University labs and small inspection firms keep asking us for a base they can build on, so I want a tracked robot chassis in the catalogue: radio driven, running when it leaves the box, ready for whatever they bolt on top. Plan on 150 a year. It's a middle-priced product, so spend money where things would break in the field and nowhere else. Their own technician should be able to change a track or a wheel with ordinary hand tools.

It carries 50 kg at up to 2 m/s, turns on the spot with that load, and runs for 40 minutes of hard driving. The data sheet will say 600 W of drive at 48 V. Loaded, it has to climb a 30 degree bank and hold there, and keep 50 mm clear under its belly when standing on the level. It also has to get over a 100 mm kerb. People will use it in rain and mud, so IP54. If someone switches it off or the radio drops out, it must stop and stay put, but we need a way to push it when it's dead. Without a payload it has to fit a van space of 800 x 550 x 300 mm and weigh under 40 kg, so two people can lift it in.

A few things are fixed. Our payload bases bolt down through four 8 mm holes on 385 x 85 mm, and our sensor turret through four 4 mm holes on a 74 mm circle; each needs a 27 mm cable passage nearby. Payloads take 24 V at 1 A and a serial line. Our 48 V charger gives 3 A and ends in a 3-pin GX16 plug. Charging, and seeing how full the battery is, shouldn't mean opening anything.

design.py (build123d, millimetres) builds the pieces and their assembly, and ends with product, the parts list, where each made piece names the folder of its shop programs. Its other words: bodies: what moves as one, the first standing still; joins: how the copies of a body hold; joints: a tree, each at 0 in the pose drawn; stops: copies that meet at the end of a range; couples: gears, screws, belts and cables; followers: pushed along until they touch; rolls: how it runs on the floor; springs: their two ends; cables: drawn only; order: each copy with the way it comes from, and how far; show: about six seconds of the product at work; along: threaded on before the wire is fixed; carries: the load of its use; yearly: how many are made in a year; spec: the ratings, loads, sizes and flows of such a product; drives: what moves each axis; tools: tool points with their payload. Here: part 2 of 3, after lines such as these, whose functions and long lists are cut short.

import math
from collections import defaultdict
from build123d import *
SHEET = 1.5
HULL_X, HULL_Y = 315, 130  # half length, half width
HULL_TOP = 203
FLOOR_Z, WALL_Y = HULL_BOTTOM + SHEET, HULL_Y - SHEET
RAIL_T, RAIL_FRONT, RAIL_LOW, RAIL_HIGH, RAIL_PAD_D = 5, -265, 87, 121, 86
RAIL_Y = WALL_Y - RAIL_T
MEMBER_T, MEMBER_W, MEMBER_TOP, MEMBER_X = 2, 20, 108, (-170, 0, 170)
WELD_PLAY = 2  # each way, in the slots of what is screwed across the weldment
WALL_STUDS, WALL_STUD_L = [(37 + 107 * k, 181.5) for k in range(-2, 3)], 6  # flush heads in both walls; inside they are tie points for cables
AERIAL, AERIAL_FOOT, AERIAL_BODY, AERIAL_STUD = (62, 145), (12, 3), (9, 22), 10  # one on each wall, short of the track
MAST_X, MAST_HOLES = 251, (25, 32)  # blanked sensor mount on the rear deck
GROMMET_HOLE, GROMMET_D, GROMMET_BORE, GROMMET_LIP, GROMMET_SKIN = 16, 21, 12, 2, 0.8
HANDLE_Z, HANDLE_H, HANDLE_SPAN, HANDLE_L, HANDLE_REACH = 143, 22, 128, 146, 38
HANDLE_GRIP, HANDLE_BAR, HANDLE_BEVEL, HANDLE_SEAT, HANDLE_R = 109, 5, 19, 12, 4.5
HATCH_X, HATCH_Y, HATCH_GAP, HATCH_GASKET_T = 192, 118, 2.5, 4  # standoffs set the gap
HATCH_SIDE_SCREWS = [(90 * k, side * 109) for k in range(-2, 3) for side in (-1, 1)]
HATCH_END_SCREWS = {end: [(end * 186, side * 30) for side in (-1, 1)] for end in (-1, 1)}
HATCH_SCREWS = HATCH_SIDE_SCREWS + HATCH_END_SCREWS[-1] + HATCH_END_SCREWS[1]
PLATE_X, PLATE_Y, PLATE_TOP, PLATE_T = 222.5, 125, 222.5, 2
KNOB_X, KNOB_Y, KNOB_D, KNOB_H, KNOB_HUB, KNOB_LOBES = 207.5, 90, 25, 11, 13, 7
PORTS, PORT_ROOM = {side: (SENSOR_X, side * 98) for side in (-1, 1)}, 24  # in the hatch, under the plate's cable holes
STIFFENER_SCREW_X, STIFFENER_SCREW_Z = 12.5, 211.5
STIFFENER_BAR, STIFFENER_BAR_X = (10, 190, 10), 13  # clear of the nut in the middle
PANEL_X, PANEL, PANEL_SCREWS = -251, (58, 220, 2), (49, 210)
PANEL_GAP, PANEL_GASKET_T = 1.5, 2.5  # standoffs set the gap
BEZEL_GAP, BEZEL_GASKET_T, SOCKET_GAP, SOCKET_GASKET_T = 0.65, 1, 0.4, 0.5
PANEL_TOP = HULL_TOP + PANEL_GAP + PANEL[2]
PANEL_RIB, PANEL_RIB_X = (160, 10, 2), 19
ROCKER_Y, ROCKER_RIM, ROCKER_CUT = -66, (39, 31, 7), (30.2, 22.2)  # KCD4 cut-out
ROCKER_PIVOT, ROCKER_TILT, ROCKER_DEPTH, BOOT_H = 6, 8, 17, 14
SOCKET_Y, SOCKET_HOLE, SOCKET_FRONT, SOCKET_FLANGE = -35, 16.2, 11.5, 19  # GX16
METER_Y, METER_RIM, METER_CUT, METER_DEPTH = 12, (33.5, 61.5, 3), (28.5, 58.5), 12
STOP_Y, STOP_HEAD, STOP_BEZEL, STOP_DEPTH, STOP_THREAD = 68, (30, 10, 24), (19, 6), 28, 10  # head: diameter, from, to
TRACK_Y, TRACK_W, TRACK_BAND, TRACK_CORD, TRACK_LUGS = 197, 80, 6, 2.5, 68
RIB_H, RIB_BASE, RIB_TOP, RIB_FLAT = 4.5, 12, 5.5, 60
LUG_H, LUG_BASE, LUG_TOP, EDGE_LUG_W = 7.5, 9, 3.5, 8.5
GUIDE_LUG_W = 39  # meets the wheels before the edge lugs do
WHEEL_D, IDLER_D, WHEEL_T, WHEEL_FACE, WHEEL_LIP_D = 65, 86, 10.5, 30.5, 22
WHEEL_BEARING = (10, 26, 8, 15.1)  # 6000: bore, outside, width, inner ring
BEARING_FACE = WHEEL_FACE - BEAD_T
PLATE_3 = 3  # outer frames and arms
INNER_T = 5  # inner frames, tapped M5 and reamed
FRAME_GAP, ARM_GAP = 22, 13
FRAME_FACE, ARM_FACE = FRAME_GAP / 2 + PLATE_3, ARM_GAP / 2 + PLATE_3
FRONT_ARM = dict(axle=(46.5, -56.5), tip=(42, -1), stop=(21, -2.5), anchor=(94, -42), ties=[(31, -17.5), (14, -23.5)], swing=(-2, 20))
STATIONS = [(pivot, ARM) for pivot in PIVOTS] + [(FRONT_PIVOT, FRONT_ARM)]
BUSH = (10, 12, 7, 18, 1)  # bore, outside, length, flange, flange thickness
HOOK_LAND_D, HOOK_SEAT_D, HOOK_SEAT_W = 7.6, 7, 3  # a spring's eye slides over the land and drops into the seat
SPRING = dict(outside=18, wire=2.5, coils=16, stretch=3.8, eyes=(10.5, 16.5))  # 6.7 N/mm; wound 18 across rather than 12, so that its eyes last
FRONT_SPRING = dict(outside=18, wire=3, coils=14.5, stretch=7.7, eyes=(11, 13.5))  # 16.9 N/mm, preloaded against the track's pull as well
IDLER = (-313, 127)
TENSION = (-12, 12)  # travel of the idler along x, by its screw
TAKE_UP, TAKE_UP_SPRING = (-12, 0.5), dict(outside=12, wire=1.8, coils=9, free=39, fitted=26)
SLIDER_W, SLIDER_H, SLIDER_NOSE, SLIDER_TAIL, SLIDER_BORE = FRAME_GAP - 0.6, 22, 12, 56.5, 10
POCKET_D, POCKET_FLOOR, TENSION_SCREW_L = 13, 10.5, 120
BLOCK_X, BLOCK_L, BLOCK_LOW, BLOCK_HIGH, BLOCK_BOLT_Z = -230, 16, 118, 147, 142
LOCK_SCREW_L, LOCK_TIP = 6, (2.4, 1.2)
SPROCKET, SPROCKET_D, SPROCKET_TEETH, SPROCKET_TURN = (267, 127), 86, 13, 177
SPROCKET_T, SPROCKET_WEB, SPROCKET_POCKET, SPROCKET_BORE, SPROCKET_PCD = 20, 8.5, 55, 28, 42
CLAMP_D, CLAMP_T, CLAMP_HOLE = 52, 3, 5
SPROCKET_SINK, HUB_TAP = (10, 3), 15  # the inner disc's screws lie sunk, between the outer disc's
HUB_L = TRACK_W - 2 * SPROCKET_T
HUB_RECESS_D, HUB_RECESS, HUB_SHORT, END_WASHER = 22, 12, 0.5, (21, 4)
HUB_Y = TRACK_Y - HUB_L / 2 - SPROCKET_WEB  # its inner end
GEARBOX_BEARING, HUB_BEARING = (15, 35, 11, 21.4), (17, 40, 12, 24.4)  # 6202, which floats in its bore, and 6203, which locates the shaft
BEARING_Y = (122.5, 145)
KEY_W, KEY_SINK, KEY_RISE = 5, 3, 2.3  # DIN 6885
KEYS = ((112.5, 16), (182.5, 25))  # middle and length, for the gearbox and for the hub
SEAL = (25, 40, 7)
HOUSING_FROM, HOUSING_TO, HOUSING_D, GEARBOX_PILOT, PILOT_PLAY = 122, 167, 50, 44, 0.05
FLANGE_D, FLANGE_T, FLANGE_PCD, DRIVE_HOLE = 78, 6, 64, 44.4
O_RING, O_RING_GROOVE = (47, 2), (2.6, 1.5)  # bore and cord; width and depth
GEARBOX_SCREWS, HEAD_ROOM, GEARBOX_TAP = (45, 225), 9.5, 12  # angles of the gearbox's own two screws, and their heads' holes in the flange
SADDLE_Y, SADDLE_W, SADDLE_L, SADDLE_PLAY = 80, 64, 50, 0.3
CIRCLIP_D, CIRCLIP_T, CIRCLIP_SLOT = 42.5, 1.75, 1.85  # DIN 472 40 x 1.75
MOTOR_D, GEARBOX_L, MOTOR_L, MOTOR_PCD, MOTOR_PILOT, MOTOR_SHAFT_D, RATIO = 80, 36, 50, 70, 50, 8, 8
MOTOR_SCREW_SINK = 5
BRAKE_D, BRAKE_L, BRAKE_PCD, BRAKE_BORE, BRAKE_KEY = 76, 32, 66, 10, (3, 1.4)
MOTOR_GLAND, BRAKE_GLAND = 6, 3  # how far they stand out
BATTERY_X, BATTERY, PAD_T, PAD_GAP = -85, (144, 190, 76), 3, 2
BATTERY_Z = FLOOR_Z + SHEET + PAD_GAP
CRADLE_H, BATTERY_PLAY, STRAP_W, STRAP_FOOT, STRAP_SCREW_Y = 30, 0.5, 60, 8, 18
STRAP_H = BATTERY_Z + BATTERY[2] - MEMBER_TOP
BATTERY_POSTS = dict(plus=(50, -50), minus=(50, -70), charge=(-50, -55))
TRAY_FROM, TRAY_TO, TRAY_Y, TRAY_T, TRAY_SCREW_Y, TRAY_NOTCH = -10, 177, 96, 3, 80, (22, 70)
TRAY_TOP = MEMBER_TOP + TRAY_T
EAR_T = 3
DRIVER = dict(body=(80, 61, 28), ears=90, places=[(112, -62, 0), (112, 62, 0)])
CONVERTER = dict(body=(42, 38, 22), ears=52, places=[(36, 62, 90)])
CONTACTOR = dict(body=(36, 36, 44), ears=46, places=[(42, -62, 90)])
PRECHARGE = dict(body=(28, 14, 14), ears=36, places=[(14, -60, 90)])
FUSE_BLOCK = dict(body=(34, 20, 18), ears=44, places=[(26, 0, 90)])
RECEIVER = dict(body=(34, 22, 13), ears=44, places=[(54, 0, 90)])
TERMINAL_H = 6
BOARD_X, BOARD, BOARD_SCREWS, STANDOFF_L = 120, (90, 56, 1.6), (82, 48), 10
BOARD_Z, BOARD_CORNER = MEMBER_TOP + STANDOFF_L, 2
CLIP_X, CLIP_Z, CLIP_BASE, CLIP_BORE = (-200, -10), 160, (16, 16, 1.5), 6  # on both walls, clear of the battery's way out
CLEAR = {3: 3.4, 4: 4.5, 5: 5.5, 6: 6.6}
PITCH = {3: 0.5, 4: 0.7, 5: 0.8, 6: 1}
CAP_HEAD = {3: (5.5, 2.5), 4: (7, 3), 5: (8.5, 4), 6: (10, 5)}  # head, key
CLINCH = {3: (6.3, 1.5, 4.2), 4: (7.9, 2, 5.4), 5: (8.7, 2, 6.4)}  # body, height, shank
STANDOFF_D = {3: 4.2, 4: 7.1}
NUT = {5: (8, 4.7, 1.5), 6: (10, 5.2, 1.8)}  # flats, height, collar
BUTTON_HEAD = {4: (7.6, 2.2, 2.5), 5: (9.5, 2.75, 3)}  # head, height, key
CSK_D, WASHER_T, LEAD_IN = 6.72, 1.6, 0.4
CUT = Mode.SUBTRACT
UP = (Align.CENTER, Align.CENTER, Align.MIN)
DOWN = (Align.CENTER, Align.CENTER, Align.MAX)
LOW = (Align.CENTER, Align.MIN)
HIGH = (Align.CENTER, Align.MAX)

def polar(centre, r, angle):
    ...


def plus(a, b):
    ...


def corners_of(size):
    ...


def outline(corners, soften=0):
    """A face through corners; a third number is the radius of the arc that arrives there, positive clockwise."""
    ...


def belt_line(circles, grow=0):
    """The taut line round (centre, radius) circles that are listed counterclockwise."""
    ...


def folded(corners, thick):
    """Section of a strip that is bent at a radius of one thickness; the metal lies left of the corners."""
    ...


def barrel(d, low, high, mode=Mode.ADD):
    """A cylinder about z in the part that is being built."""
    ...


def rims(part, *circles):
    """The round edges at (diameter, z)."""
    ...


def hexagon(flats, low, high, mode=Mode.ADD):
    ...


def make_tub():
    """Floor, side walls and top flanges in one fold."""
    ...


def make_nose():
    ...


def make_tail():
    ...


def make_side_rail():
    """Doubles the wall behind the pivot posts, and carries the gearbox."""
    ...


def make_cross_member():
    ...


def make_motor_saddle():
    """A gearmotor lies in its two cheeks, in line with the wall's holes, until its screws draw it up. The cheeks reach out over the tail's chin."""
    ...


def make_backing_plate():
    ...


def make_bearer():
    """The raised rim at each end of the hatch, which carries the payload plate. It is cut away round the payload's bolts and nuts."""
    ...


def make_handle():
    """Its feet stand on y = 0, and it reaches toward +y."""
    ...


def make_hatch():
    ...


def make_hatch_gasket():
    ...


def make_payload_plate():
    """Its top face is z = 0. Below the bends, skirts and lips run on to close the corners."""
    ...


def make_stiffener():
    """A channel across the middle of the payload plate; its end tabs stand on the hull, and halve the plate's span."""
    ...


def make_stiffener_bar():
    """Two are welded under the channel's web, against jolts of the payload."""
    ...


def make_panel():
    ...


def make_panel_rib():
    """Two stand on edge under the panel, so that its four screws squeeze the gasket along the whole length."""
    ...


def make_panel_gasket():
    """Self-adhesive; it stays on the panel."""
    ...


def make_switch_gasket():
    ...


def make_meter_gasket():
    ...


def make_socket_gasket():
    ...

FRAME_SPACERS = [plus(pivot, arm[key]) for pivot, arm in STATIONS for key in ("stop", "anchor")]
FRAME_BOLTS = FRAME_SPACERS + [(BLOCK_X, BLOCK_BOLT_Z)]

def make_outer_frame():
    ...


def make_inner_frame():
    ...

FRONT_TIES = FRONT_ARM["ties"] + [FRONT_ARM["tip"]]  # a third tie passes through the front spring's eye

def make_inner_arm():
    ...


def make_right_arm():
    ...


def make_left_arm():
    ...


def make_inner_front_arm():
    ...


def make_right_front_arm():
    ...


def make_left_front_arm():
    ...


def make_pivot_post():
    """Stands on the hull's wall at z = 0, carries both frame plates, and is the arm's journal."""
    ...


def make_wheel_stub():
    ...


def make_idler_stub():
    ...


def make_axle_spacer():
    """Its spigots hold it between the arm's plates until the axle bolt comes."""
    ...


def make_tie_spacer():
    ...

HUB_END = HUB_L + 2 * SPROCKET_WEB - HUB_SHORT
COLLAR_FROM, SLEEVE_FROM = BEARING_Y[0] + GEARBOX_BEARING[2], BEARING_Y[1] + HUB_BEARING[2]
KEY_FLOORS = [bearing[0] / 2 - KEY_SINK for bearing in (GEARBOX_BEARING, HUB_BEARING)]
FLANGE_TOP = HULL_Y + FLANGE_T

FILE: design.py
# ======================================================================== Battery seat and electronics tray
def make_battery_cradle():
    half = BATTERY[1] / 2 + BATTERY_PLAY + 2 * SHEET
    with BuildPart() as cradle:
        with BuildSketch(Plane.YZ):
            add(folded([(-half, CRADLE_H), (-half, 0), (half, 0), (half, CRADLE_H)], SHEET))
        extrude(amount=BATTERY[0] / 2 - 10, both=True)
    return cradle.part


def make_battery_pad():
    with BuildPart() as pad:
        with BuildSketch():
            RectangleRounded(BATTERY[0] - 20, BATTERY[1], 3)
        extrude(amount=PAD_T)
    return pad.part


def make_battery_strap():
    """Its feet stand on z = 0, on two cross members."""
    foot, leg, high = -BATTERY_X + STRAP_FOOT, BATTERY[0] / 2 + BATTERY_PLAY, STRAP_H
    with BuildPart() as strap:
        with BuildSketch(Plane.XZ):
            add(folded([(-foot, 0), (-leg, 0), (-leg, high), (leg, high), (leg, 0), (foot, 0)], SHEET))
        extrude(amount=STRAP_W / 2, both=True)
        with BuildSketch():
            with GridLocations(-2 * BATTERY_X, 2 * STRAP_SCREW_Y, 2, 2):
                SlotCenterToCenter(WELD_PLAY, CLEAR[4])
        extrude(amount=SHEET, mode=CUT)
    return strap.part


def ear_places(unit):
    return [polar((x, y), end * unit["ears"] / 2, turn) for x, y, turn in unit["places"] for end in (-1, 1)]


TRAY_UNITS = {"Motor driver": DRIVER, "Converter": CONVERTER, "Contactor": CONTACTOR, "Precharge resistor": PRECHARGE, "Fuse block": FUSE_BLOCK, "Receiver": RECEIVER}
UNIT_SCREWS = [place for unit in TRAY_UNITS.values() for place in ear_places(unit)]
BOARD_POSTS = [plus((BOARD_X, 0), corner) for corner in corners_of(BOARD_SCREWS)]
TRAY_SCREWS = [(x, side * TRAY_SCREW_Y) for x in MEMBER_X[1:] for side in (-1, 1)]
STRAP_SCREWS = [(x, side * STRAP_SCREW_Y) for x in MEMBER_X[:2] for side in (-1, 1)]


def make_tray():
    """Carries the electronics, and spreads the drivers' heat into the hull."""
    with BuildPart() as tray:
        with BuildSketch() as flat:
            with Locations((TRAY_FROM, 0)):
                Rectangle(TRAY_TO - TRAY_FROM, 2 * TRAY_Y, align=(Align.MIN, Align.CENTER))
                Rectangle(*TRAY_NOTCH, align=(Align.MIN, Align.CENTER), mode=CUT)  # clears the battery strap
            fillet(flat.vertices(), 4)
            with Locations(*TRAY_SCREWS[:2]):
                SlotCenterToCenter(2 * WELD_PLAY, CLEAR[4], mode=CUT)
            with Locations(*TRAY_SCREWS[2:]):
                Circle(CLEAR[4] / 2, mode=CUT)
            with Locations(*BOARD_POSTS):
                Circle(STANDOFF_D[3] / 2, mode=CUT)
            with Locations(*UNIT_SCREWS):
                Circle(3 / 2, mode=CUT)  # M3
        extrude(amount=TRAY_T)
    return tray.part


def make_controller_board():
    with BuildPart() as board:
        with BuildSketch():
            RectangleRounded(*BOARD[:2], BOARD_CORNER)
            with GridLocations(*BOARD_SCREWS, 2, 2):
                Circle(3.2 / 2, mode=CUT)
        extrude(amount=BOARD[2])
    return board.part


# ======================================================================== Bought units
AXLES = [plus(pivot, arm["axle"]) for pivot, arm in STATIONS]
TRACK_WHEELS = [(SPROCKET, SPROCKET_D / 2), (IDLER, IDLER_D / 2), (AXLES[-1], WHEEL_D / 2), (AXLES[0], WHEEL_D / 2)]


def track_tooth(base, top, high, shift=0):
    """A rib or lug that grows along y, from 1 mm inside the band."""
    x, z = (base[0] - top[0]) / 2, (base[1] - top[1]) / 2 + shift
    with BuildPart() as tooth:
        with Locations((0, -1, 0)):
            Wedge(base[0], high + 1, base[1], x, z, x + top[0], z + top[1], align=(Align.CENTER, Align.MIN, Align.CENTER))
    return tooth.part


def make_track():
    """The endless band as it lies round the wheels; its width runs along z."""
    cord, edge = belt_line(TRACK_WHEELS, TRACK_CORD), TRACK_W / 2 - 0.2 - EDGE_LUG_W / 2
    first = cord.param_at_point(polar(SPROCKET, SPROCKET_D / 2 + TRACK_CORD, SPROCKET_TURN - 5 * 360 / SPROCKET_TEETH))  # a lug in a gap of the sprocket
    steps = [(first + k / TRACK_LUGS) % 1 for k in range(TRACK_LUGS)]
    places = [Plane(cord.position_at(s), x_dir=cord.tangent_at(s), z_dir=(0, 0, 1)).location for s in steps]
    teeth = [Location((0, TRACK_CORD - TRACK_BAND, 0), (180, 0, 0)) * track_tooth((RIB_BASE, TRACK_W - 0.4), (RIB_TOP, RIB_FLAT), RIB_H),
             Pos(0, TRACK_CORD, 0) * track_tooth((LUG_BASE, GUIDE_LUG_W), (LUG_TOP, GUIDE_LUG_W - 5), LUG_H),
             *(Pos(0, TRACK_CORD, side * edge) * track_tooth((LUG_BASE, EDGE_LUG_W), (LUG_TOP, EDGE_LUG_W - 3), LUG_H, -side * 0.8) for side in (-1, 1))]
    with BuildPart() as track:
        with BuildSketch():
            add(Face(belt_line(TRACK_WHEELS, TRACK_BAND)))
            add(Face(belt_line(TRACK_WHEELS)), mode=CUT)
        extrude(amount=TRACK_W / 2, both=True)
        add([place * tooth for place in places for tooth in teeth])
    return track.part


def make_gearbox():
    """Case with its ring gear; the mounting face is z = 0 and the motor sits at +z."""
    with BuildPart() as case:
        barrel(MOTOR_D, 0, GEARBOX_L)
        chamfer(case.edges().filter_by(GeomType.CIRCLE), 1)
        for d, low, high in ((GEARBOX_PILOT, 0, 2), (30, 2, 12), (56, 12, 30), (20, 30, GEARBOX_L), (MOTOR_PILOT, GEARBOX_L - 2, GEARBOX_L)):
            barrel(d, low, high, CUT)
        with PolarLocations(FLANGE_PCD / 2, 8):
            barrel(5, 0, GEARBOX_TAP, CUT)
        with PolarLocations(MOTOR_PCD / 2, 4, start_angle=45):
            barrel(4, GEARBOX_L - 9, GEARBOX_L, CUT)
    return case.part


def make_gearbox_carrier():
    with BuildPart() as carrier:
        barrel(29.9, 2.5, 13)
        barrel(54, 12.1, 23)
        barrel(GEARBOX_BEARING[0], 2, 21.5, CUT)
        Box(GEARBOX_BEARING[0] / 2 + KEY_RISE, KEY_W, 21.5, align=(Align.MIN, Align.CENTER, Align.MIN), mode=CUT)
    return carrier.part


def make_gearbox_sun():
    with BuildPart() as sun:
        barrel(14, 23.2, 30)
        barrel(19.9, 29, GEARBOX_L - 2.2)
        with BuildSketch(Plane.XY.offset(GEARBOX_L)):
            Circle(MOTOR_SHAFT_D / 2)
            with Locations((3, 0)):
                Rectangle(2, MOTOR_SHAFT_D, align=(Align.MIN, Align.CENTER), mode=CUT)  # for the shaft's flat
        extrude(amount=-11.5, mode=CUT)
    return sun.part


def make_motor():
    """Stator and end shields; the flange is z = 0, the brake runs on the steel rear shield, and the leads leave at +x."""
    with BuildPart() as motor:
        barrel(MOTOR_D, 0, MOTOR_L)
        chamfer(motor.edges().filter_by(GeomType.CIRCLE), 1)
        barrel(MOTOR_PILOT - 0.05, -1.8, 0)
        with Locations((MOTOR_D / 2, 0, MOTOR_L / 2)):
            Box(2 * MOTOR_GLAND, 16, 26)
        barrel(46, 10, MOTOR_L - 10, CUT)
        Hole(MOTOR_SHAFT_D / 2 + 0.03)
        barrel(BRAKE_BORE + 0.06, MOTOR_L / 2, MOTOR_L, CUT)
        with PolarLocations(MOTOR_PCD / 2, 4, start_angle=45):
            Hole(CLEAR[4] / 2)
            barrel(CAP_HEAD[4][0] + 0.5, MOTOR_L - MOTOR_SCREW_SINK, MOTOR_L, CUT)
        with PolarLocations(BRAKE_PCD / 2, 3, start_angle=180):
            barrel(4, MOTOR_L - 10, MOTOR_L, CUT)
    return motor.part


def make_motor_rotor():
    with BuildPart() as rotor:
        barrel(MOTOR_SHAFT_D - 0.02, -11, MOTOR_L / 2)
        barrel(BRAKE_BORE - 0.02, MOTOR_L / 2, MOTOR_L + 15)
        barrel(45, 10.1, MOTOR_L - 10.1)
        with Locations((2.99, 0, -2)):
            Box(2, MOTOR_SHAFT_D, 10, align=(Align.MIN, Align.CENTER, Align.MAX), mode=CUT)  # flat for the sun gear
        with Locations((BRAKE_BORE / 2, 0, MOTOR_L + 2)):
            Box(2 * BRAKE_KEY[1] - 0.4, BRAKE_KEY[0] - 0.02, 10, align=UP)  # key for the brake
    return rotor.part


def make_brake():
    """Coil body and armature; it bolts on z = 0, and the leads leave at +x."""
    with BuildPart() as brake:
        barrel(BRAKE_D - 1, 5.6, 9.6)
        barrel(BRAKE_D, 9.6, BRAKE_L)
        chamfer(rims(brake, (BRAKE_D, BRAKE_L)), 0.5)
        with Locations((BRAKE_D / 2, 0, BRAKE_L / 2)):
            Box(2 * BRAKE_GLAND, 6, 6)
        Hole(19 / 2)
        with PolarLocations(BRAKE_PCD / 2, 3, start_angle=180):
            barrel(7, 0, 6)
            Hole(4.3 / 2)
    return brake.part


def make_brake_disc():
    with BuildPart() as disc:
        barrel(57, 0.05, 5.55)
        barrel(18, 0.05, 14)
        Hole(BRAKE_BORE / 2)
        Box(BRAKE_BORE / 2 + BRAKE_KEY[1], BRAKE_KEY[0], 14, align=(Align.MIN, Align.CENTER, Align.MIN), mode=CUT)
    return disc.part


def make_battery():
    with BuildPart() as battery:
        Box(*BATTERY, align=UP)
        fillet(battery.edges(), 3)
        with Locations(*[(x, y, BATTERY[2]) for x, y in BATTERY_POSTS.values()]):
            Box(16, 10, TERMINAL_H, align=UP)
    return battery.part


DRIVER_POSTS = dict(plus=(-32, -16), minus=(-32, 16), signal=(-10, 0), phases=(30, 14), halls=(30, -14))
CONVERTER_POSTS = dict(plus=(-12, 10), minus=(0, 10), out=(-12, -10))
CONTACTOR_POSTS = dict(line=(9, 9), load=(9, -9), coil=(-10, 0))
PRECHARGE_POSTS = dict(line=(9, 0), load=(-9, 0))
FUSE_POSTS = dict(line=(-11, 4), main=(-1, -4), control=(11, 4))
RECEIVER_POSTS = dict(channels=(0, -5), right_aerial=(-12, -5), left_aerial=(12, -5))


def tray_unit(unit, posts, fins=0):
    """A case with two screw ears and its terminals on top."""
    length, width, high = unit["body"]
    with BuildPart() as case:
        Box(length, width, high, align=UP)
        fillet(case.edges().filter_by(Axis.Z), 2)
        with BuildSketch():
            RectangleRounded(unit["ears"] + 8, 16, 3)
            with GridLocations(unit["ears"], 0, 2, 1):
                Circle(CLEAR[3] / 2, mode=CUT)
        extrude(amount=EAR_T)
        for k in range(fins):
            with Locations(*[(0, side * width / 2, 5 + 5 * k) for side in (-1, 1)]):
                Box(length, 8, 2.5, mode=CUT)
        with Locations(*[(x, y, high) for x, y in posts.values()]):
            Box(8, 8, TERMINAL_H, align=UP)
    return case.part


def make_motor_driver():
    return tray_unit(DRIVER, DRIVER_POSTS, fins=4)


def make_converter():
    return tray_unit(CONVERTER, CONVERTER_POSTS, fins=3)


def make_contactor():
    return tray_unit(CONTACTOR, CONTACTOR_POSTS)


def make_precharge_resistor():
    return tray_unit(PRECHARGE, PRECHARGE_POSTS)


def make_fuse_block():
    return tray_unit(FUSE_BLOCK, FUSE_POSTS)


def make_receiver():
    return tray_unit(RECEIVER, RECEIVER_POSTS)


def snap_wedges(half, width):
    """Two sprung barbs that catch behind gasket and panel, on the faces at x = +-half."""
    grip = PANEL[2] + BEZEL_GAP
    with BuildSketch(Plane.XZ) as barbs:
        Polygon((half - 0.3, -grip), (half - 0.3, -9), (half + 0.7, -grip), align=None)
        mirror(about=Plane.YZ)
    extrude(barbs.sketch, amount=width / 2, both=True)


ROCKER_TABS = dict(line=(0, -5.5), load=(10, -5.5), lamp=(10, 5.5), spare=(0, 5.5))
ROCKER_TAB_L = 9
METER_POSTS, METER_POST_L = dict(plus=(0, -6), minus=(0, 6)), 4


def make_switch():
    with BuildPart() as housing:
        Box(*ROCKER_RIM, align=UP)
        fillet(housing.edges().filter_by(Axis.Z), 1.5)
        chamfer(housing.faces().sort_by(Axis.Z)[-1].edges(), 0.6)
        Box(ROCKER_CUT[0] - 0.3, ROCKER_CUT[1] - 0.3, ROCKER_DEPTH, align=DOWN)
        snap_wedges(ROCKER_CUT[0] / 2, 10)
        with Locations((0, 0, -2)):
            Box(28, 20.4, ROCKER_RIM[2] + 2, align=UP, mode=CUT)
        with Locations((0, 0, ROCKER_PIVOT - 1)):
            Cylinder(0.85, 24, rotation=(90, 0, 0), mode=CUT)
        with Locations(*[(x, y, -ROCKER_DEPTH) for x, y in ROCKER_TABS.values()]):
            Box(0.8, 6.3, ROCKER_TAB_L, align=DOWN)
    return housing.part


def make_rocker():
    with BuildPart() as rocker:
        with BuildSketch(Plane.XZ):
            Circle(13.6)
            Polygon((0, 4), (-14, 6), (-14, -3), (14, -3), (14, 6), align=None, mode=Mode.INTERSECT)
        extrude(amount=10.1, both=True)
        Cylinder(0.8, 23.6, rotation=(90, 0, 0))
    return rocker.part


def make_switch_boot():
    high = BOOT_H - ROCKER_RIM[2]
    with BuildPart() as boot:
        Box(30.5, 24, high, align=UP)
        fillet(boot.edges().filter_by(lambda e: e.center().Z > 0.1), 1.5)
        Box(28.9, 22.4, high - 0.8, align=UP, mode=CUT)
    return boot.part


def make_meter():
    with BuildPart() as meter:
        Box(*METER_RIM, align=UP)
        fillet(meter.edges().filter_by(Axis.Z), 1.5)
        with Locations((0, 0, METER_RIM[2])):
            Box(METER_RIM[0] - 2, METER_RIM[1] - 2, 0.6, align=DOWN, mode=CUT)
        Box(METER_CUT[0] - 0.3, METER_CUT[1] - 0.3, METER_DEPTH, align=DOWN)
        snap_wedges(METER_CUT[0] / 2, 12)
        with Locations(*[(x, y, -METER_DEPTH) for x, y in METER_POSTS.values()]):
            Box(5, 5, METER_POST_L, align=DOWN)
    return meter.part


def make_meter_face():
    """Membrane with the display's window and five keys."""
    with BuildPart() as face:
        Box(METER_RIM[0] - 2, METER_RIM[1] - 2, 0.6, align=UP)
        with Locations((0, -3, 0.6)):
            Box(11, 38, 0.3, align=DOWN, mode=CUT)
        with Locations((10.5, 2), (10.5, 15), (-10.5, -14), (-10.5, -4), (-10.5, 6)):
            barrel(6.5, 0.6, 1)
    return face.part


SOCKET_BACK, SOCKET_PINS = 12, 7.6


def panel_socket(pins):
    """GX16; its flange bears on z = 0, from behind the sheet."""
    with BuildPart() as socket:
        barrel(16, -7.5, SOCKET_FRONT)
        barrel(SOCKET_FLANGE, -2.5, 0)
        barrel(13.2, 1, SOCKET_FRONT, CUT)
        with PolarLocations(SOCKET_PINS / 2, pins):
            barrel(2, -SOCKET_BACK, SOCKET_FRONT - 2)
    return socket.part


def make_socket_nut():
    with BuildPart() as nut:
        hexagon(18, 0, 2)
        Hole(16 / 2)
    return nut.part


def make_socket_cap():
    """Rubber, with a finger tab at -x and its tether at +x; the socket's mouth is z = 0."""
    with BuildPart() as cap:
        barrel(19.5, -6.5, 0)
        barrel(21.5, 0, 2.5)
        with BuildSketch(Plane.XY.offset(1)):
            with Locations((-10, 0)):
                SlotOverall(10, 7)
        extrude(amount=1.5)
        with BuildSketch(Plane.XZ):
            with Locations((10.5, -2.5)):
                SlotOverall(14, 9)
                SlotOverall(12, 7, mode=CUT)
                Rectangle(7, 10, align=(Align.MAX, Align.CENTER), mode=CUT)
        extrude(amount=2, both=True)
        barrel(15.9, -6.5, 0, CUT)
        barrel(15, 2.1, 2.5, CUT)
        barrel(11, 2.1, 2.5)
    return cap.part


def make_stop_button():
    """Latching mushroom; its bezel seals on the panel at z = 0, and its lead leaves below."""
    with BuildPart() as button:
        barrel(16, -STOP_DEPTH, STOP_HEAD[1])
        barrel(STOP_BEZEL[0], 0, STOP_BEZEL[1])
        barrel(*STOP_HEAD)
        fillet(rims(button, (STOP_HEAD[0], STOP_HEAD[2])), 3)
    return button.part


KNOB_STUD = 10


def make_star_knob():
    with BuildPart() as knob:
        with BuildSketch(Plane.XY.offset(KNOB_H / 2)) as star:
            Circle(KNOB_D / 2)
            with PolarLocations(KNOB_D / 2 + 1, KNOB_LOBES, start_angle=180 / KNOB_LOBES):
                Circle(3.8, mode=CUT)
            fillet(star.vertices(), 1.2)
        extrude(amount=KNOB_H / 2)
        chamfer(knob.faces().sort_by(Axis.Z)[-1].edges(), 0.5)
        barrel(KNOB_HUB, 0, KNOB_H / 2)
        with PolarLocations(KNOB_HUB / 2, KNOB_LOBES):
            barrel(2.5, 1, KNOB_H / 2)
        barrel(14, KNOB_H - 0.6, KNOB_H, CUT)
        barrel(5, -KNOB_STUD, 0)
    return knob.part


def grommet(panel):
    """Blind; the panel's outer face is z = 0."""
    with BuildPart() as plug:
        barrel(GROMMET_D, 0, GROMMET_LIP)
        barrel(GROMMET_D, -panel - GROMMET_LIP, -panel)
        fillet(rims(plug, (GROMMET_D, GROMMET_LIP), (GROMMET_D, -panel - GROMMET_LIP)), 0.8)
        barrel(GROMMET_HOLE, -panel, 0)
        barrel(GROMMET_BORE, -panel - GROMMET_LIP, GROMMET_LIP - GROMMET_SKIN, CUT)
    return plug.part


def make_aerial():
    """Its sealed foot stands on z = 0, and its lead leaves through the stud."""
    with BuildPart() as aerial:
        barrel(AERIAL_FOOT[0], 0, AERIAL_FOOT[1])
        barrel(AERIAL_BODY[0], 0, AERIAL_BODY[1])
        fillet(rims(aerial, AERIAL_BODY), 3)
        barrel(6, -AERIAL_STUD, 0)
    return aerial.part


def make_cable_clip():
    """Its base sticks on z = 0; the wires run along x, and go in through the slit."""
    with BuildPart() as clip:
        Box(*CLIP_BASE, align=UP)
        with BuildSketch(Plane.YZ):
            with Locations((0, CLIP_BASE[2] + CLIP_BORE / 2)):
                Circle(CLIP_BORE / 2 + 1.2)
                Circle(CLIP_BORE / 2, mode=CUT)
                Rectangle(1.5, CLIP_BORE, align=LOW, mode=CUT)
        extrude(amount=3, both=True)
    return clip.part


# ======================================================================== Standard parts
def cap_screw(d, length):
    head, key = CAP_HEAD[d]
    with BuildPart() as screw:
        barrel(head, 0, d)
        barrel(d, -length, 0)
        chamfer(rims(screw, (head, d), (d, -length)), d / 10)
        hexagon(key, 0.45 * d, d, CUT)
    return screw.part


def button_screw(d, length):
    head, high, key = BUTTON_HEAD[d]
    with BuildPart() as screw:
        with BuildSketch(Plane.XZ):
            add(outline([(0, -length), (0, high), (0.4 * d, high), (head / 2, 0.16 * high, d), (head / 2, 0), (d / 2, 0), (d / 2, -length)]))
        revolve(axis=Axis.Z)
        hexagon(key, 0.4 * high, high, CUT)
    return screw.part


def hexagon_screw(length):
    """M6."""
    with BuildPart() as screw:
        barrel(1.16 * NUT[6][0], 0, 4)
        barrel(6, -length, 0)
        chamfer(rims(screw, (1.16 * NUT[6][0], 0), (1.16 * NUT[6][0], 4), (6, -length)), 0.6)
        hexagon(NUT[6][0], -length, 4, Mode.INTERSECT)
    return screw.part


def countersunk_screw(length):
    """M3."""
    with BuildPart() as screw:
        Cone(3 / 2, CSK_D / 2, (CSK_D - 3) / 2, align=DOWN)
        barrel(3, -length, 0)
        hexagon(2, -1.3, 0, CUT)
    return screw.part


def set_screw(d, length):
    with BuildPart() as screw:
        barrel(d, -length, 0)
        hexagon(d / 2, -0.39 * length, 0, CUT)
    return screw.part


def lock_screw():
    """M5; its brass tip bears on z = 0."""
    with BuildPart() as screw:
        barrel(LOCK_TIP[0], 0, LOCK_TIP[1])
        barrel(5, LOCK_TIP[1], LOCK_SCREW_L)
        hexagon(2.5, LOCK_SCREW_L - 2, LOCK_SCREW_L, CUT)
    return screw.part


def lock_nut(d):
    flats, high, collar = NUT[d]
    with BuildPart() as body:
        barrel(1.16 * flats, 0, high)
        chamfer(body.edges().filter_by(GeomType.CIRCLE), d / 10)
        hexagon(flats, 0, high, Mode.INTERSECT)
        barrel(0.94 * flats, high, high + collar)
        chamfer(rims(body, (0.94 * flats, high + collar)), 0.07 * flats)
        Hole(d / 2)
    return body.part


def washer():
    """M6."""
    with BuildPart() as ring:
        barrel(12, 0, WASHER_T)
        Hole(6.4 / 2)
    return ring.part


def clinch_nut(d):
    body, high, shank = CLINCH[d]
    with BuildPart() as insert:
        barrel(body, 0, high)
        barrel(shank, -0.9, 0)
        Hole(d / 2)
    return insert.part


def clinch_stud():
    """M3; its head lies flush with the sheet's face at z = 0."""
    with BuildPart() as stud:
        barrel(3, 0, WALL_STUD_L)
        chamfer(rims(stud, (3, WALL_STUD_L)), 0.35)
    return stud.part


def standoff(d, length):
    with BuildPart() as post:
        barrel(STANDOFF_D[d], 0, length)
        Hole(d / 2)
    return post.part


def inner_ring(bearing):
    bore, _, width, shoulder = bearing
    with BuildPart() as ring:
        barrel(shoulder, 0, width)
        Hole(bore / 2)
    return ring.part


def outer_ring(bearing):
    """With its two shields."""
    _, outside, width, shoulder = bearing
    with BuildPart() as ring:
        barrel(outside, 0, width)
        chamfer(ring.edges().filter_by(GeomType.CIRCLE), 0.3)
        barrel(outside - 3.6, 0, 0.4, CUT)
        barrel(outside - 3.6, width - 0.4, width, CUT)
        Hole(shoulder / 2 + 0.1)
    return ring.part


def flanged_bush():
    bore, outside, length, flange, thick = BUSH
    with BuildPart() as bush:
        barrel(outside, thick - length, 0)
        chamfer(rims(bush, (outside, thick - length)), LEAD_IN)
        barrel(flange, 0, thick)
        Hole(bore / 2)
    return bush.part


def shaft_seal():
    """The air side is z = 0."""
    r, outer, width = SEAL[0] / 2, SEAL[1] / 2, SEAL[2]
    with BuildPart() as seal:
        with BuildSketch(Plane.XZ):
            Polygon((outer, 0), (outer, width - 0.7), (outer - 0.5, width), (outer - 2, width), (outer - 2, 2), (r + 2.2, 2), (r + 2.5, width - 0.5),
                    (r + 1.5, width - 0.5), (r, width - 2), (r + 1.3, 1.5), (r, 0.6), (r, 0.2), (r + 1.5, 0), align=None)
        revolve(axis=Axis.Z)
    return seal.part


def circlip():
    with BuildPart() as ring:
        with BuildSketch():
            Circle(CIRCLIP_D / 2)
            with Locations((0, -0.8)):
                Circle(CIRCLIP_D / 2 - 3.1, mode=CUT)
            with Locations((-7, -16.5), (7, -16.5)):
                Circle(2.8)
                Circle(1.25, mode=CUT)
            Rectangle(8, CIRCLIP_D, align=HIGH, mode=CUT)
        extrude(amount=CIRCLIP_T)
    return ring.part


def o_ring():
    with BuildPart() as ring:
        Torus(sum(O_RING) / 2, O_RING[1] / 2)
    return ring.part


def parallel_key(length):
    with BuildPart() as key:
        with BuildSketch():
            SlotOverall(length, KEY_W)
        extrude(amount=KEY_W)
    return key.part


# ======================================================================== Where every copy stands
places, bodies = defaultdict(list), {"hull": []}
joins, joints, stops, couples, followers, springs, drives, tyres = ([] for _ in range(8))
X, Y, Z = (1, 0, 0), (0, 1, 0), (0, 0, 1)
SIDES = {-1: "right", 1: "left"}


def put(piece, place, body="hull"):
    """Stands the next copy of a piece in the product, and gives its name."""
    places[piece].append(place)
    bodies.setdefault(body, []).append(f"{piece}-{len(places[piece])}")
    return bodies[body][-1]


def across(at, y, way=-1, turn=0):
    """A place at (x, z) whose own z points along way * y. With way = -1 a flat piece stands as it is sketched."""
    return Plane((at[0], y, at[1]), x_dir=(math.cos(math.radians(turn)), 0, math.sin(math.radians(turn))), z_dir=(0, way, 0)).location


def upright(at, middle, thick):
    return across(at, middle + thick / 2)


def hanging(x, y, z):
    return Location((x, y, z), (180, 0, 0))


def squeezed(floor, gap, thick):
    """Where a gasket begins that is drawn at its free thickness, equally into both faces."""
    return floor + (gap - thick) / 2


def step(copies, way=None, travel=40, sign=1):
    copies = [copies] if isinstance(copies, str) else list(copies)
    return {"put": copies, **({"from": [sign * v for v in way], "travel": travel} if way else {})}


def group(name, *steps):
    return {"group": name, "steps": list(steps)}


def join(how, base, *copies):
    joins.extend([copy, base, how] for copy in copies)
    return list(copies)


def hinge(name, on, at, y, axis=Y, **more):
    joints.append({"name": name, "type": "hinge", "on": on, "moves": name, "at": [at[0], y, at[1]], "axis": axis, **more})


def lay_hull():
    """The weldment: plug and stitch welds inside, outer seams welded through and ground flush."""
    # The weld also closes the bend reliefs and corner gaps; no beads are drawn
    tub, nose, tail = (put(piece, Location()) for piece in ("Tub", "Nose", "Tail"))
    under = HULL_TOP - SHEET
    nuts = join("press", tub, *[put("Hatch standoff", Pos(x, y, under)) for x, y in HATCH_SIDE_SCREWS])
    steps = [step(tub), {"put": nuts, "path": [[0, 0, -15], [600, 0, 0]]}]
    steps += [step(join("press", tub, *[put("Wall stud", across(at, side * HULL_Y, -side)) for at in WALL_STUDS]), Y, 20, side) for side in SIDES]
    rails = [put("Side rail", upright((0, 0), side * (RAIL_Y + RAIL_T / 2), RAIL_T)) for side in SIDES]
    steps += [{"put": [rail], "path": [[0, -side * 40, 0], [0, 0, 160]]} for rail, side in zip(rails, SIDES)]
    cradle = put("Battery cradle", Pos(BATTERY_X, 0, FLOOR_Z))
    members = [put("Cross member", Pos(x, 0, FLOOR_Z)) for x in MEMBER_X]
    for member, x in zip(members, MEMBER_X):
        nuts = join("press", member, *[put("Clinch nut M4", hanging(x, y, MEMBER_TOP - MEMBER_T)) for at, y in STRAP_SCREWS + TRAY_SCREWS if at == x])
        steps.append(group(member, step(member), {"put": nuts, "path": [[0, 0, -15], [-30, 0, 0]]}))
    saddles = [put("Motor saddle", Pos(SPROCKET[0], side * SADDLE_Y, FLOOR_Z)) for side in SIDES]
    steps += [step("@" + members[1], X, 350), step("@" + members[2], X, 200), step("@" + members[0], X, 200, -1), step(cradle, Z, 160), step(saddles, X, 100)]
    join("weld", tub, nose, tail, cradle, *rails, *members, *saddles)
    for rail in rails:
        join("weld", rail, *members)
    panel_nuts = [put("Panel standoff", Pos(PANEL_X + x, y, under)) for x, y in corners_of(PANEL_SCREWS)]
    mast_nuts = [put("Clinch nut M3", hanging(MAST_X + x, y, under)) for x, y in corners_of(MAST_HOLES)]
    for end, shell, nuts in ((-1, nose, panel_nuts), (1, tail, mast_nuts)):
        nuts = join("press", shell, *nuts, *[put("Hatch standoff", Pos(x, y, under)) for x, y in HATCH_END_SCREWS[end]])
        backing = join("weld", shell, put("Backing plate", Plane((end * (HULL_X - SHEET), 0, HANDLE_Z), x_dir=Y, z_dir=(-end, 0, 0)).location))
        bearer = put("Bearer", Location((end * KNOB_X, 0, HULL_TOP), (0, 0, 90 - 90 * end)))
        knob_nuts = join("press", bearer, *[put("Clinch nut M5", hanging(end * KNOB_X, side * KNOB_Y, PLATE_TOP - PLATE_T - SHEET)) for side in SIDES])
        join("weld", bearer, shell, tub)
        steps += [group(shell, step(shell), {"put": nuts, "path": [[0, 0, -15], [-end * 150, 0, 0]]}, step(backing, X, 160, -end)), step("@" + shell, X, 160, end),
                  group(bearer, step(bearer), step(knob_nuts, Z, 30, -1)), step("@" + bearer, Z)]
    return steps

def lay_drive(side):
    """Brake, motor and gearbox lie in their saddle and hang on two screws of their own; bearing housing and shaft go through the wall. Returns the steps."""
    name, rotor, shaft_body = SIDES[side], f"{SIDES[side]} rotor", f"{SIDES[side]} sprocket"

    def inward(y, at=SPROCKET, turn=180):
        return across(at, side * y, -side, turn)

    def outward(y, at=SPROCKET, turn=0):
        return across(at, side * y, side, turn)

    motor_y, brake_y = RAIL_Y - GEARBOX_L, RAIL_Y - GEARBOX_L - MOTOR_L
    gearbox = [put("Gearbox", inward(RAIL_Y)), put("Gearbox carrier", inward(RAIL_Y, turn=SPROCKET_TURN), shaft_body), put("Gearbox sun", inward(RAIL_Y), rotor)]
    motor = [put("Motor", inward(motor_y)), put("Motor rotor", inward(motor_y), rotor)]
    brake = [put("Brake", inward(brake_y)), put("Brake disc", inward(brake_y), rotor)]
    motor_screws = [put("Screw M4x50", inward(brake_y + MOTOR_SCREW_SINK, polar(SPROCKET, MOTOR_PCD / 2, 45 + 90 * k))) for k in range(4)]
    brake_screws = [put("Screw M4x40", inward(brake_y - BRAKE_L, polar(SPROCKET, BRAKE_PCD / 2, 120 * k))) for k in range(3)]
    own_screws = [put("Screw M5x16", outward(HULL_Y, polar(SPROCKET, FLANGE_PCD / 2, angle))) for angle in GEARBOX_SCREWS]
    housing, ring = put("Bearing housing", outward(0, turn=(1 + side) * GEARBOX_SCREWS[0])), put("O-ring", outward(HULL_Y + O_RING_GROOVE[1] / 2))
    shaft = put("Drive shaft", outward(0, turn=SPROCKET_TURN), shaft_body)
    bearings = [[put(f"{piece} inner", outward(y), shaft_body), put(f"{piece} outer", outward(y))] for piece, y in zip(("Gearbox bearing", "Hub bearing"), BEARING_Y)]
    clip, seal = put("Circlip", outward(SLEEVE_FROM)), put("Shaft seal", inward(HOUSING_TO - 0.3))
    sleeve = put("Seal sleeve", outward(SLEEVE_FROM), shaft_body)
    key_x, key_z = polar((0, 0), 1, SPROCKET_TURN)
    seats = [polar(SPROCKET, floor, SPROCKET_TURN) for floor in KEY_FLOORS]
    keys = [put(piece, Plane((x, side * y, z), x_dir=Y, z_dir=(key_x, 0, key_z)).location, shaft_body) for piece, (x, z), (y, _) in zip(("Gearbox key", "Hub key"), seats, KEYS)]
    flange_screws = [put("Screw M5x20", outward(FLANGE_TOP, polar(SPROCKET, FLANGE_PCD / 2, 90 * k))) for k in range(4)]
    join("press", shaft, bearings[0][0], bearings[1][0])
    join("press", housing, seal)
    join("glue", shaft, sleeve)  # low-strength retainer, which closes the way for water under the sleeve
    hinge(shaft_body, "hull", SPROCKET, side * TRACK_Y)
    hinge(rotor, "hull", SPROCKET, side * (motor_y - MOTOR_L / 2))
    couples.append({"follows": rotor, "drive": shaft_body, "ratio": RATIO, "between": [gearbox[2], gearbox[1]], "unit": True})
    drives.append({"joint": shaft_body, "by": motor, "rated": 6, "peak": 16, "speed": 2550, "brake": True})
    return [group(f"{name} gearmotor", step(gearbox), step(motor, Y, 40, -side), step(motor_screws, Y, 80, -side), step(brake, Y, 40, -side), step(brake_screws, Y, 50, -side)),
            {"put": [f"@{name} gearmotor"], "path": [[0, -side * 1, 24], [-150, 0, 0], [0, -side * 40, 0], [0, 0, 130]]}, step(own_screws, Y, 100, side),
            group(f"{name} shaft", step(shaft), step(bearings[0], Y, 50, -side), step(bearings[1], Y, 90, side)),
            group(f"{name} housing", step(housing), step(f"@{name} shaft", Y, 80, side), step(clip, Y, 70, side), step(seal, Y, 70, side), step(sleeve, Y, 80, side),
                  step(keys, (key_x, 0, key_z), 50), step(ring, Y, 50, -side)),
            step(f"@{name} housing", Y, 60, side), step(flange_screws, Y, 100, side)]


def lay_axle(side, at, body, stub_piece, shoulder, disc_piece, name):
    """A disc on each side of the frame; one bolt clamps the stubs, and its washers keep the bearings on them. Returns the steps and the discs with their joints."""
    middle, steps, discs, stubs = side * TRACK_Y, [], [], []
    for way, which in ((side, "outer"), (-side, "inner")):
        joint, seat = f"{name} {which}", middle + way * (BEARING_FACE - WHEEL_BEARING[2])
        stubs.append(put(stub_piece, across(at, middle + way * shoulder, way), body))
        disc = put(disc_piece, across(at, middle + way * (WHEEL_FACE - WHEEL_T), way), joint)
        bearing = [put("Wheel bearing inner", across(at, seat, way), body), put("Wheel bearing outer", across(at, seat, way), joint)]
        ring = put("Washer M6", across(at, middle + way * BEARING_FACE, way), body)
        join("press", disc, bearing[1])
        hinge(joint, body, at, seat)
        discs.append((joint, disc))
        steps += [step(stubs[-1], Y, 80, way), group(joint, step(disc), step(bearing, Y, 20, way)), step("@" + joint, Y, 60, way), step(ring, Y, 50, way)]
    bolt = put("Screw M6x80", across(at, middle + side * (BEARING_FACE + WASHER_T), side), body)
    lock = put("Lock nut M6", across(at, middle - side * (BEARING_FACE + WASHER_T), -side), body)
    return steps + [step(bolt, Y, 90, side), step(lock, Y, 50, -side)], discs, stubs


def lay_arm(side, number, pivot, arm, stop):
    """One bell crank, with its spring's upper eye threaded on before the plates are closed. Returns the steps that hang it on its post."""
    name, middle, front = f"{SIDES[side]} arm {number}", side * TRACK_Y, arm is FRONT_ARM
    kind = "front arm" if front else "arm"
    inner = put(f"Inner {kind}", upright(pivot, middle - side * (ARM_FACE - PLATE_3 / 2), PLATE_3), name)
    outer = put(f"{SIDES[side].title()} {kind}", across(pivot, middle + side * ARM_GAP / 2, side), name)
    bushes = [join("press", plate, put("Arm bush", across(pivot, middle + way * ARM_FACE, way), name)) for plate, way in ((inner, -side), (outer, side))]
    ties = [plus(pivot, tie) for tie in (FRONT_TIES if front else arm["ties"])]
    tubes = [put("Tie spacer", across(at, middle), name) for at in ties] + [put("Axle spacer", across(plus(pivot, arm["axle"]), middle), name)]
    screws = [put("Tie screw", across(at, middle + side * ARM_FACE, side), name) for at in ties]
    tip, anchor = plus(pivot, arm["tip"]), plus(pivot, arm["anchor"])
    last = []
    if not front:
        tubes.append(put("Tip spacer", across(tip, middle), name))
        screws.append(put("Screw M5x30", across(tip, middle + side * ARM_FACE, side), name))
        last.append(step(put("Lock nut M5", across(tip, middle - side * ARM_FACE, -side), name), Y, 20, -side))
    wire = (FRONT_SPRING if front else SPRING)["wire"]
    along = Vector(tip[0] - anchor[0], 0, tip[1] - anchor[1]).normalized()
    low, high = Vector(anchor[0], middle, anchor[1]) - along * (HOOK_SEAT_D + wire) / 2, Vector(tip[0], middle, tip[1]) + along * (HOOK_SEAT_D + wire) / 2
    spring = put("Front spring" if front else "Spring", Plane(low, x_dir=along.cross(Vector(Y)), z_dir=along).location)
    springs.append({"copy": spring, "from": ["hull", list(low)], "to": [name, list(high)]})
    hinge(name, "hull", pivot, middle, axis=(0, -1, 0), range=arm["swing"])
    stops.extend({"joint": name, "at": angle, "between": [outer, stop]} for angle in arm["swing"])
    return [group(name, step(inner), step(bushes[0], Y, 20, -side), step(tubes, Y, 20, side), step(spring, Y, 20, side), step(outer, Y, 20, side),
                  step(bushes[1], Y, 20, side), step(screws, Y, 40, side), *last),
            step("@" + name, Y, 40, side)]


def lay_tensioner(side):
    """The screw turns in the block, and its nut and washer push the slider through the take-up spring. Returns the steps.
    With the robot empty it is turned in until its tip meets the slider, and half a turn back. A brass-tipped set screw, reached through the frame's last vent, locks it."""
    name, take_up, middle = f"{SIDES[side]} tension", f"{SIDES[side]} take-up", side * TRACK_Y
    floor = IDLER[0] + POCKET_FLOOR
    seat_x, tip = floor + TAKE_UP_SPRING["fitted"], floor + TAKE_UP[1]

    def along(x):
        return Plane((x, middle, IDLER[1]), x_dir=Z, z_dir=X).location

    block = put("Tension block", across((BLOCK_X, IDLER[1]), middle, -side, 90 - 90 * side))
    screw, nut = put("Tension screw", along(tip + TENSION_SCREW_L), name + " screw"), put("Lock nut M6", along(seat_x + WASHER_T), name + " screw")
    seat, spring, slider = put("Washer M6", along(seat_x), name), put("Take-up spring", along(floor)), put("Slider", across(IDLER, middle), take_up)
    lock = put("Lock screw", across((BLOCK_X, IDLER[1]), middle + side * 6 / 2, side))
    joints.append({"name": name, "type": "slide", "on": "hull", "moves": name, "at": [seat_x, middle, IDLER[1]], "axis": X, "range": TENSION})
    joints.append({"name": take_up, "type": "slide", "on": name, "moves": take_up, "at": [IDLER[0], middle, IDLER[1]], "axis": X, "range": TAKE_UP})
    joints.append({"name": name + " screw", "type": "screw", "on": "hull", "moves": name + " screw", "at": [BLOCK_X, middle, IDLER[1]], "axis": X, "pitch": PITCH[6],
                   "range": [360 * mm / PITCH[6] for mm in TENSION], "holds_by": [lock, screw]})
    followers.append({"joint": name, "between": [seat, nut], "toward": 1})
    springs.append({"copy": spring, "from": [take_up, [floor, middle, IDLER[1]]], "to": [name, [seat_x, middle, IDLER[1]]]})
    stops.append({"joint": take_up, "at": TAKE_UP[1], "between": [slider, screw]})
    return [group(name, step(screw), step(block, X, 100, -1), step(lock, Y, 20, side), *(step(copy, X, 60, -1) for copy in (nut, seat, spring, slider))), step("@" + name, Y, 40, side)]


def lay_sprocket(side):
    """The inner disc is screwed to the hub on the bench; the outer one follows when the hub is on its shaft."""
    body, middle = f"{SIDES[side]} sprocket", side * TRACK_Y

    def on_axis(piece, y, way=side):
        return put(piece, across(SPROCKET, y, way, SPROCKET_TURN), body)

    def on_circle(piece, first, y, way):
        return [put(piece, across(polar(SPROCKET, SPROCKET_PCD / 2, SPROCKET_TURN + first + 120 * k), y, way), body) for k in range(3)]

    web = HUB_L / 2 + SPROCKET_WEB
    inner, inner_screws = on_axis("Sprocket", middle - side * HUB_L / 2, -side), on_circle("Sprocket screw", 60, middle - side * (web - SPROCKET_SINK[1]), -side)
    hub, seat = on_axis("Hub", side * HUB_Y), HUB_Y + HUB_END - HUB_RECESS
    end_washer, end_screw = on_axis("End washer", side * seat), on_axis("Screw M6x16", side * (seat + END_WASHER[1]))
    outer, plate = on_axis("Sprocket", middle + side * HUB_L / 2), on_axis("Clamp plate", middle + side * web)
    outer_screws = on_circle("Screw M5x25", 0, middle + side * (web + CLAMP_T), side)
    tyres.append([body, outer])
    return [group(body, step(hub), step(inner, Y, 40, -side), step(inner_screws, Y, 40, -side)),
            *(step(copy, Y, 110, side) for copy in ("@" + body, end_washer, end_screw, outer, plate, outer_screws))], dict(outer=outer, inner=inner)


def lay_running_gear(side):
    """A side frame is built aside, bolted to the hull through its posts, and given its track."""
    name, middle = SIDES[side], side * TRACK_Y
    inner, outer = (put(piece, upright((0, 0), middle + way * (FRAME_GAP + thick) / 2, thick)) for piece, way, thick in (("Inner frame", -side, INNER_T), ("Outer frame", side, PLATE_3)))
    posts = [put("Pivot post", across(pivot, side * HULL_Y, side)) for pivot, _ in STATIONS]
    join("glue", "Tub-1", *posts)  # their feet are bedded in a sealant that doesn't set, and the long screws carry them
    spacers, anchors = ([put(piece, across(at, middle - side * FRAME_GAP / 2, side)) for at in FRAME_SPACERS[k::2]] for k, piece in enumerate(("Frame spacer", "Spring anchor")))
    join("press", inner, *spacers)
    frame_steps, axle_steps, discs = [step(inner), step(spacers + anchors, Y, 40, side), step(posts, Y, 40, -side)], [], []
    for number, ((pivot, arm), axle, stop) in enumerate(zip(STATIONS, AXLES, spacers), 1):
        frame_steps += lay_arm(side, number, pivot, arm, stop)
        steps, pair, _ = lay_axle(side, axle, f"{name} arm {number}", "Wheel stub", ARM_FACE, "Road wheel", f"{name} wheel {number}")
        axle_steps += steps
        discs += pair
    screws = [put("Screw M5x10" if at in FRAME_SPACERS else "Screw M5x30", across(at, middle + side * FRAME_FACE, side)) for at in FRAME_BOLTS]
    frame_steps += [*lay_tensioner(side), step(outer, Y, 40, side), step(screws, Y, 40, side)]
    steps, pair, stubs = lay_axle(side, IDLER, f"{name} take-up", "Idler stub", SLIDER_W / 2, "Idler", f"{name} idler")
    stops.extend({"joint": f"{name} {joint}", "at": mm, "between": [stubs[0], outer]} for joint, mm in (("tension", TENSION[0]), ("tension", TENSION[1]), ("take-up", TAKE_UP[0])))
    through = [put("Screw M5x90", across(pivot, middle + side * FRAME_FACE, side)) for pivot, _ in STATIONS]
    sprocket_steps, sprockets = lay_sprocket(side)
    track = put("Track", across((0, 0), middle))
    couples.extend({"follows": joint, "drive": f"{name} sprocket", "between": [disc, sprockets[joint.split()[-1]]], "belt": track} for joint, disc in discs + pair)
    return [group(f"{name} frame", *frame_steps, *axle_steps, *steps), step(f"@{name} frame", Y, 110, side), step(through, Y, 120, side), *sprocket_steps,
            {"put": [track], "in_place": "wound"}]


def lay_aerial(side):
    aerial, nut = put("Aerial", across(AERIAL, side * HULL_Y, side)), put("Lock nut M6", across(AERIAL, side * WALL_Y, -side))
    return [step(aerial, Y, 40, side), {"put": [nut], "path": [[0, -side * 45, 0], [0, 0, 80]]}]


def lay_electrics():
    tray = put("Tray", Pos(0, 0, MEMBER_TOP))
    units = [put(piece, Location((x, y, TRAY_TOP), (0, 0, turn))) for piece, unit in TRAY_UNITS.items() for x, y, turn in unit["places"]]
    unit_screws = [put("Screw M3x6", Pos(x, y, TRAY_TOP + EAR_T)) for x, y in UNIT_SCREWS]
    posts = join("press", tray, *[put("Board standoff", Pos(x, y, MEMBER_TOP)) for x, y in BOARD_POSTS])
    board = put("Controller board", Pos(BOARD_X, 0, BOARD_Z))
    board_screws = [put("Screw M3x6", Pos(x, y, BOARD_Z + BOARD[2])) for x, y in BOARD_POSTS]
    tray_screws = [put("Screw M4x8", Pos(x, y, TRAY_TOP)) for x, y in TRAY_SCREWS]
    pad = join("glue", "Battery cradle-1", put("Battery pad", Pos(BATTERY_X, 0, FLOOR_Z + SHEET)))
    battery, strap = put("Battery", Pos(BATTERY_X, 0, BATTERY_Z)), put("Battery strap", Pos(BATTERY_X, 0, MEMBER_TOP))
    strap_screws = [put("Screw M4x8", Pos(x, y, MEMBER_TOP + SHEET)) for x, y in STRAP_SCREWS]
    clips = [{"put": join("glue", "Tub-1", put("Cable clip", across((x, CLIP_Z), side * WALL_Y, -side))), "path": [[0, -side * 60, 0], [BATTERY_X - x, 0, 0], [0, 0, 80]]} for side in SIDES for x in CLIP_X]
    return [*clips, group("tray", step(tray), step(posts, Z, 20, -1), *(step(copies, Z, 70) for copies in (board, board_screws, units, unit_screws))),
            *(step(copies, Z, 170) for copies in ("@tray", tray_screws, pad, battery, strap, strap_screws))]


def lay_socket(piece, nut_piece, face, thick):
    """A capped socket through a sheet whose outer face is at that place. Returns the steps."""
    flange = -thick - SOCKET_GAP
    gasket, socket = put("Socket gasket", face * Pos(0, 0, squeezed(flange, SOCKET_GAP, SOCKET_GASKET_T))), put(piece, face * Pos(0, 0, flange))
    nut, cap = put(nut_piece, face), join("press", socket, put("Socket cap", face * Pos(0, 0, flange + SOCKET_FRONT)))
    return [step(gasket, Z, 30, -1), step(socket, Z, 30, -1), step(nut, Z), step(cap, Z)]


def lay_panel():
    def on_panel(y, z=0):
        return Pos(PANEL_X, y, PANEL_TOP + z)

    panel = put("Panel", on_panel(0, -PANEL[2]))
    ribs = join("weld", panel, *[put("Panel rib", Plane((PANEL_X + end * PANEL_RIB_X - PANEL_RIB[2] / 2, 0, PANEL_TOP - PANEL[2]), x_dir=Y, z_dir=X).location) for end in (-1, 1)])
    gasket = join("glue", panel, put("Panel gasket", on_panel(0, -PANEL[2] - PANEL_GASKET_T)))
    bezels = [put(piece, on_panel(y, squeezed(0, BEZEL_GAP, BEZEL_GASKET_T))) for piece, y in (("Switch gasket", ROCKER_Y), ("Meter gasket", METER_Y))]
    pivot = BEZEL_GAP + ROCKER_PIVOT - 1
    switch = [put("Switch", on_panel(ROCKER_Y, BEZEL_GAP)), put("Rocker", on_panel(ROCKER_Y, pivot) * Rot(0, ROCKER_TILT, 0), "rocker"),
              put("Switch boot", on_panel(ROCKER_Y, BEZEL_GAP + ROCKER_RIM[2]))]
    meter = [put("Meter", on_panel(METER_Y, BEZEL_GAP)), put("Meter face", on_panel(METER_Y, BEZEL_GAP + METER_RIM[2] - 0.6))]
    socket_steps = lay_socket("Charge socket", "Socket nut", on_panel(SOCKET_Y), PANEL[2])
    stop, stop_nut = put("Stop button", on_panel(STOP_Y)), put("Stop button nut", on_panel(STOP_Y, -PANEL[2] - 2))
    screws = [put("Screw M3x6", Pos(PANEL_X + x, y, PANEL_TOP)) for x, y in corners_of(PANEL_SCREWS)]
    join("snap", panel, switch[0], meter[0])
    hinge("rocker", "hull", (PANEL_X, PANEL_TOP + pivot), ROCKER_Y, range=[-2 * ROCKER_TILT, 0], holds_by=switch[:2])
    return [group("panel", step(panel), step(ribs, Z, 30, -1), step(gasket, Z, 30, -1), *socket_steps, *(step(copies, Z) for copies in (bezels, switch, meter, stop)), step(stop_nut, Z, 40, -1)),
            step("@panel", Z, 60), step(screws, Z)]


def lay_fittings():
    """Handle, and what blanks the spare holes at the drive end."""
    handle = put("Handle", Location((-HULL_X, 0, HANDLE_Z), (0, 0, 90)))
    screws = [put("Screw M6x20", Plane((-HULL_X - HANDLE_SEAT, side * HANDLE_SPAN / 2, HANDLE_Z), z_dir=(-1, 0, 0)).location) for side in SIDES]
    join("glue", "Nose-1", handle)  # its feet are bedded in a sealant that doesn't set, and the screws carry it
    plugs = [put("Blanking screw M6", Plane((HULL_X - SHEET, side * HANDLE_SPAN / 2, HANDLE_Z), z_dir=X).location) for side in SIDES]
    deck = [put("Blanking screw M3", Pos(MAST_X + x, y, HULL_TOP - 0.6)) for x, y in corners_of(MAST_HOLES)]
    blank = join("snap", "Tail-1", put("Grommet", Pos(MAST_X, 0, HULL_TOP)))
    return [step(handle, X, 60, -1), step(screws, X, 60, -1), step(plugs, X), step(deck + blank, Z)]


def lay_top():
    top = HULL_TOP + HATCH_GAP + SHEET
    gasket, hatch = put("Hatch gasket", Pos(0, 0, squeezed(HULL_TOP, HATCH_GAP, HATCH_GASKET_T))), put("Hatch", Pos(0, 0, top - SHEET))
    grommet_step = step(join("snap", hatch, put("Grommet", Pos(*PORTS[-1], top))), Z)
    socket_steps = lay_socket("Payload socket", "Payload socket nut", Location((*PORTS[1], top), (0, 0, 90)), SHEET)
    screws = [put("Hatch screw", Pos(x, y, top)) for x, y in HATCH_SCREWS]
    plate, stiffener = put("Payload plate", Pos(0, 0, PLATE_TOP)), put("Stiffener", Pos(0, 0, PLATE_TOP - PLATE_T))
    bars = join("weld", stiffener, *[put("Stiffener bar", Pos(end * STIFFENER_BAR_X, 0, PLATE_TOP - 2 * PLATE_T)) for end in (-1, 1)])
    side_screws = [step([put("Screw M3x6", across((end * STIFFENER_SCREW_X, STIFFENER_SCREW_Z), side * PLATE_Y, side)) for end in (-1, 1)], Y, 20, side) for side in SIDES]
    nuts = [step(join("press", stiffener, *[put("Clinch nut M3", across((end * STIFFENER_SCREW_X, STIFFENER_SCREW_Z), side * (PLATE_Y - 2 * PLATE_T), -side)) for end in (-1, 1)]), Y, 20, -side)
            for side in SIDES]
    knobs = [put("Star knob", Pos(x, y, PLATE_TOP)) for x, y in corners_of((2 * KNOB_X, 2 * KNOB_Y))]
    return [group("hatch", step(hatch), grommet_step, *socket_steps), *(step(copies, Z) for copies in (gasket, "@hatch", screws)),
            group("stiffener", step(stiffener), step(bars, Z, 30, -1), *nuts), group("payload plate", step(plate), step("@stiffener", Z, 30, -1), *side_screws), step("@payload plate", Z), step(knobs, Z)]


order = [*lay_hull(), *(one for lay in (lay_drive, lay_aerial, lay_running_gear) for side in SIDES for one in lay(side)), *lay_fittings(), *lay_panel(), *lay_electrics(), *lay_top()]


def copies(piece, shape):
    return [place * shape for place in places[piece]]


if __name__ == "__main__":
    assembly = Compound(children=[
        *copies("Tub", make_tub()),  # Tub
        *copies("Nose", make_nose()),  # Nose
        *copies("Tail", make_tail()),  # Tail
        *copies("Side rail", make_side_rail()),  # Side rail
        *copies("Cross member", make_cross_member()),  # Cross member
        *copies("Motor saddle", make_motor_saddle()),  # Motor saddle
        *copies("Backing plate", make_backing_plate()),  # Backing plate
        *copies("Bearer", make_bearer()),  # Bearer
        *copies("Battery cradle", make_battery_cradle()),  # Battery cradle
        *copies("Handle", make_handle()),  # Handle
        *copies("Hatch", make_hatch()),  # Hatch
        *copies("Hatch gasket", make_hatch_gasket()),  # Hatch gasket
        *copies("Payload plate", make_payload_plate()),  # Payload plate
        *copies("Stiffener", make_stiffener()),  # Stiffener
        *copies("Stiffener bar", make_stiffener_bar()),  # Stiffener bar
        *copies("Panel", make_panel()),  # Panel
        *copies("Panel rib", make_panel_rib()),  # Panel rib
        *copies("Panel gasket", make_panel_gasket()),  # Panel gasket
        *copies("Switch gasket", make_switch_gasket()),  # Switch gasket
        *copies("Meter gasket", make_meter_gasket()),  # Meter gasket
        *copies("Socket gasket", make_socket_gasket()),  # Socket gasket
        *copies("Outer frame", make_outer_frame()),  # Outer frame
        *copies("Inner frame", make_inner_frame()),  # Inner frame
        *copies("Inner arm", make_inner_arm()),  # Inner arm
        *copies("Right arm", make_right_arm()),  # Right arm
        *copies("Left arm", make_left_arm()),  # Left arm
        *copies("Inner front arm", make_inner_front_arm()),  # Inner front arm
        *copies("Right front arm", make_right_front_arm()),  # Right front arm
        *copies("Left front arm", make_left_front_arm()),  # Left front arm
        *copies("Pivot post", make_pivot_post()),  # Pivot post
        *copies("Wheel stub", make_wheel_stub()),  # Wheel stub
        *copies("Idler stub", make_idler_stub()),  # Idler stub
        *copies("Axle spacer", make_axle_spacer()),  # Axle spacer
        *copies("Tie spacer", make_tie_spacer()),  # Tie spacer
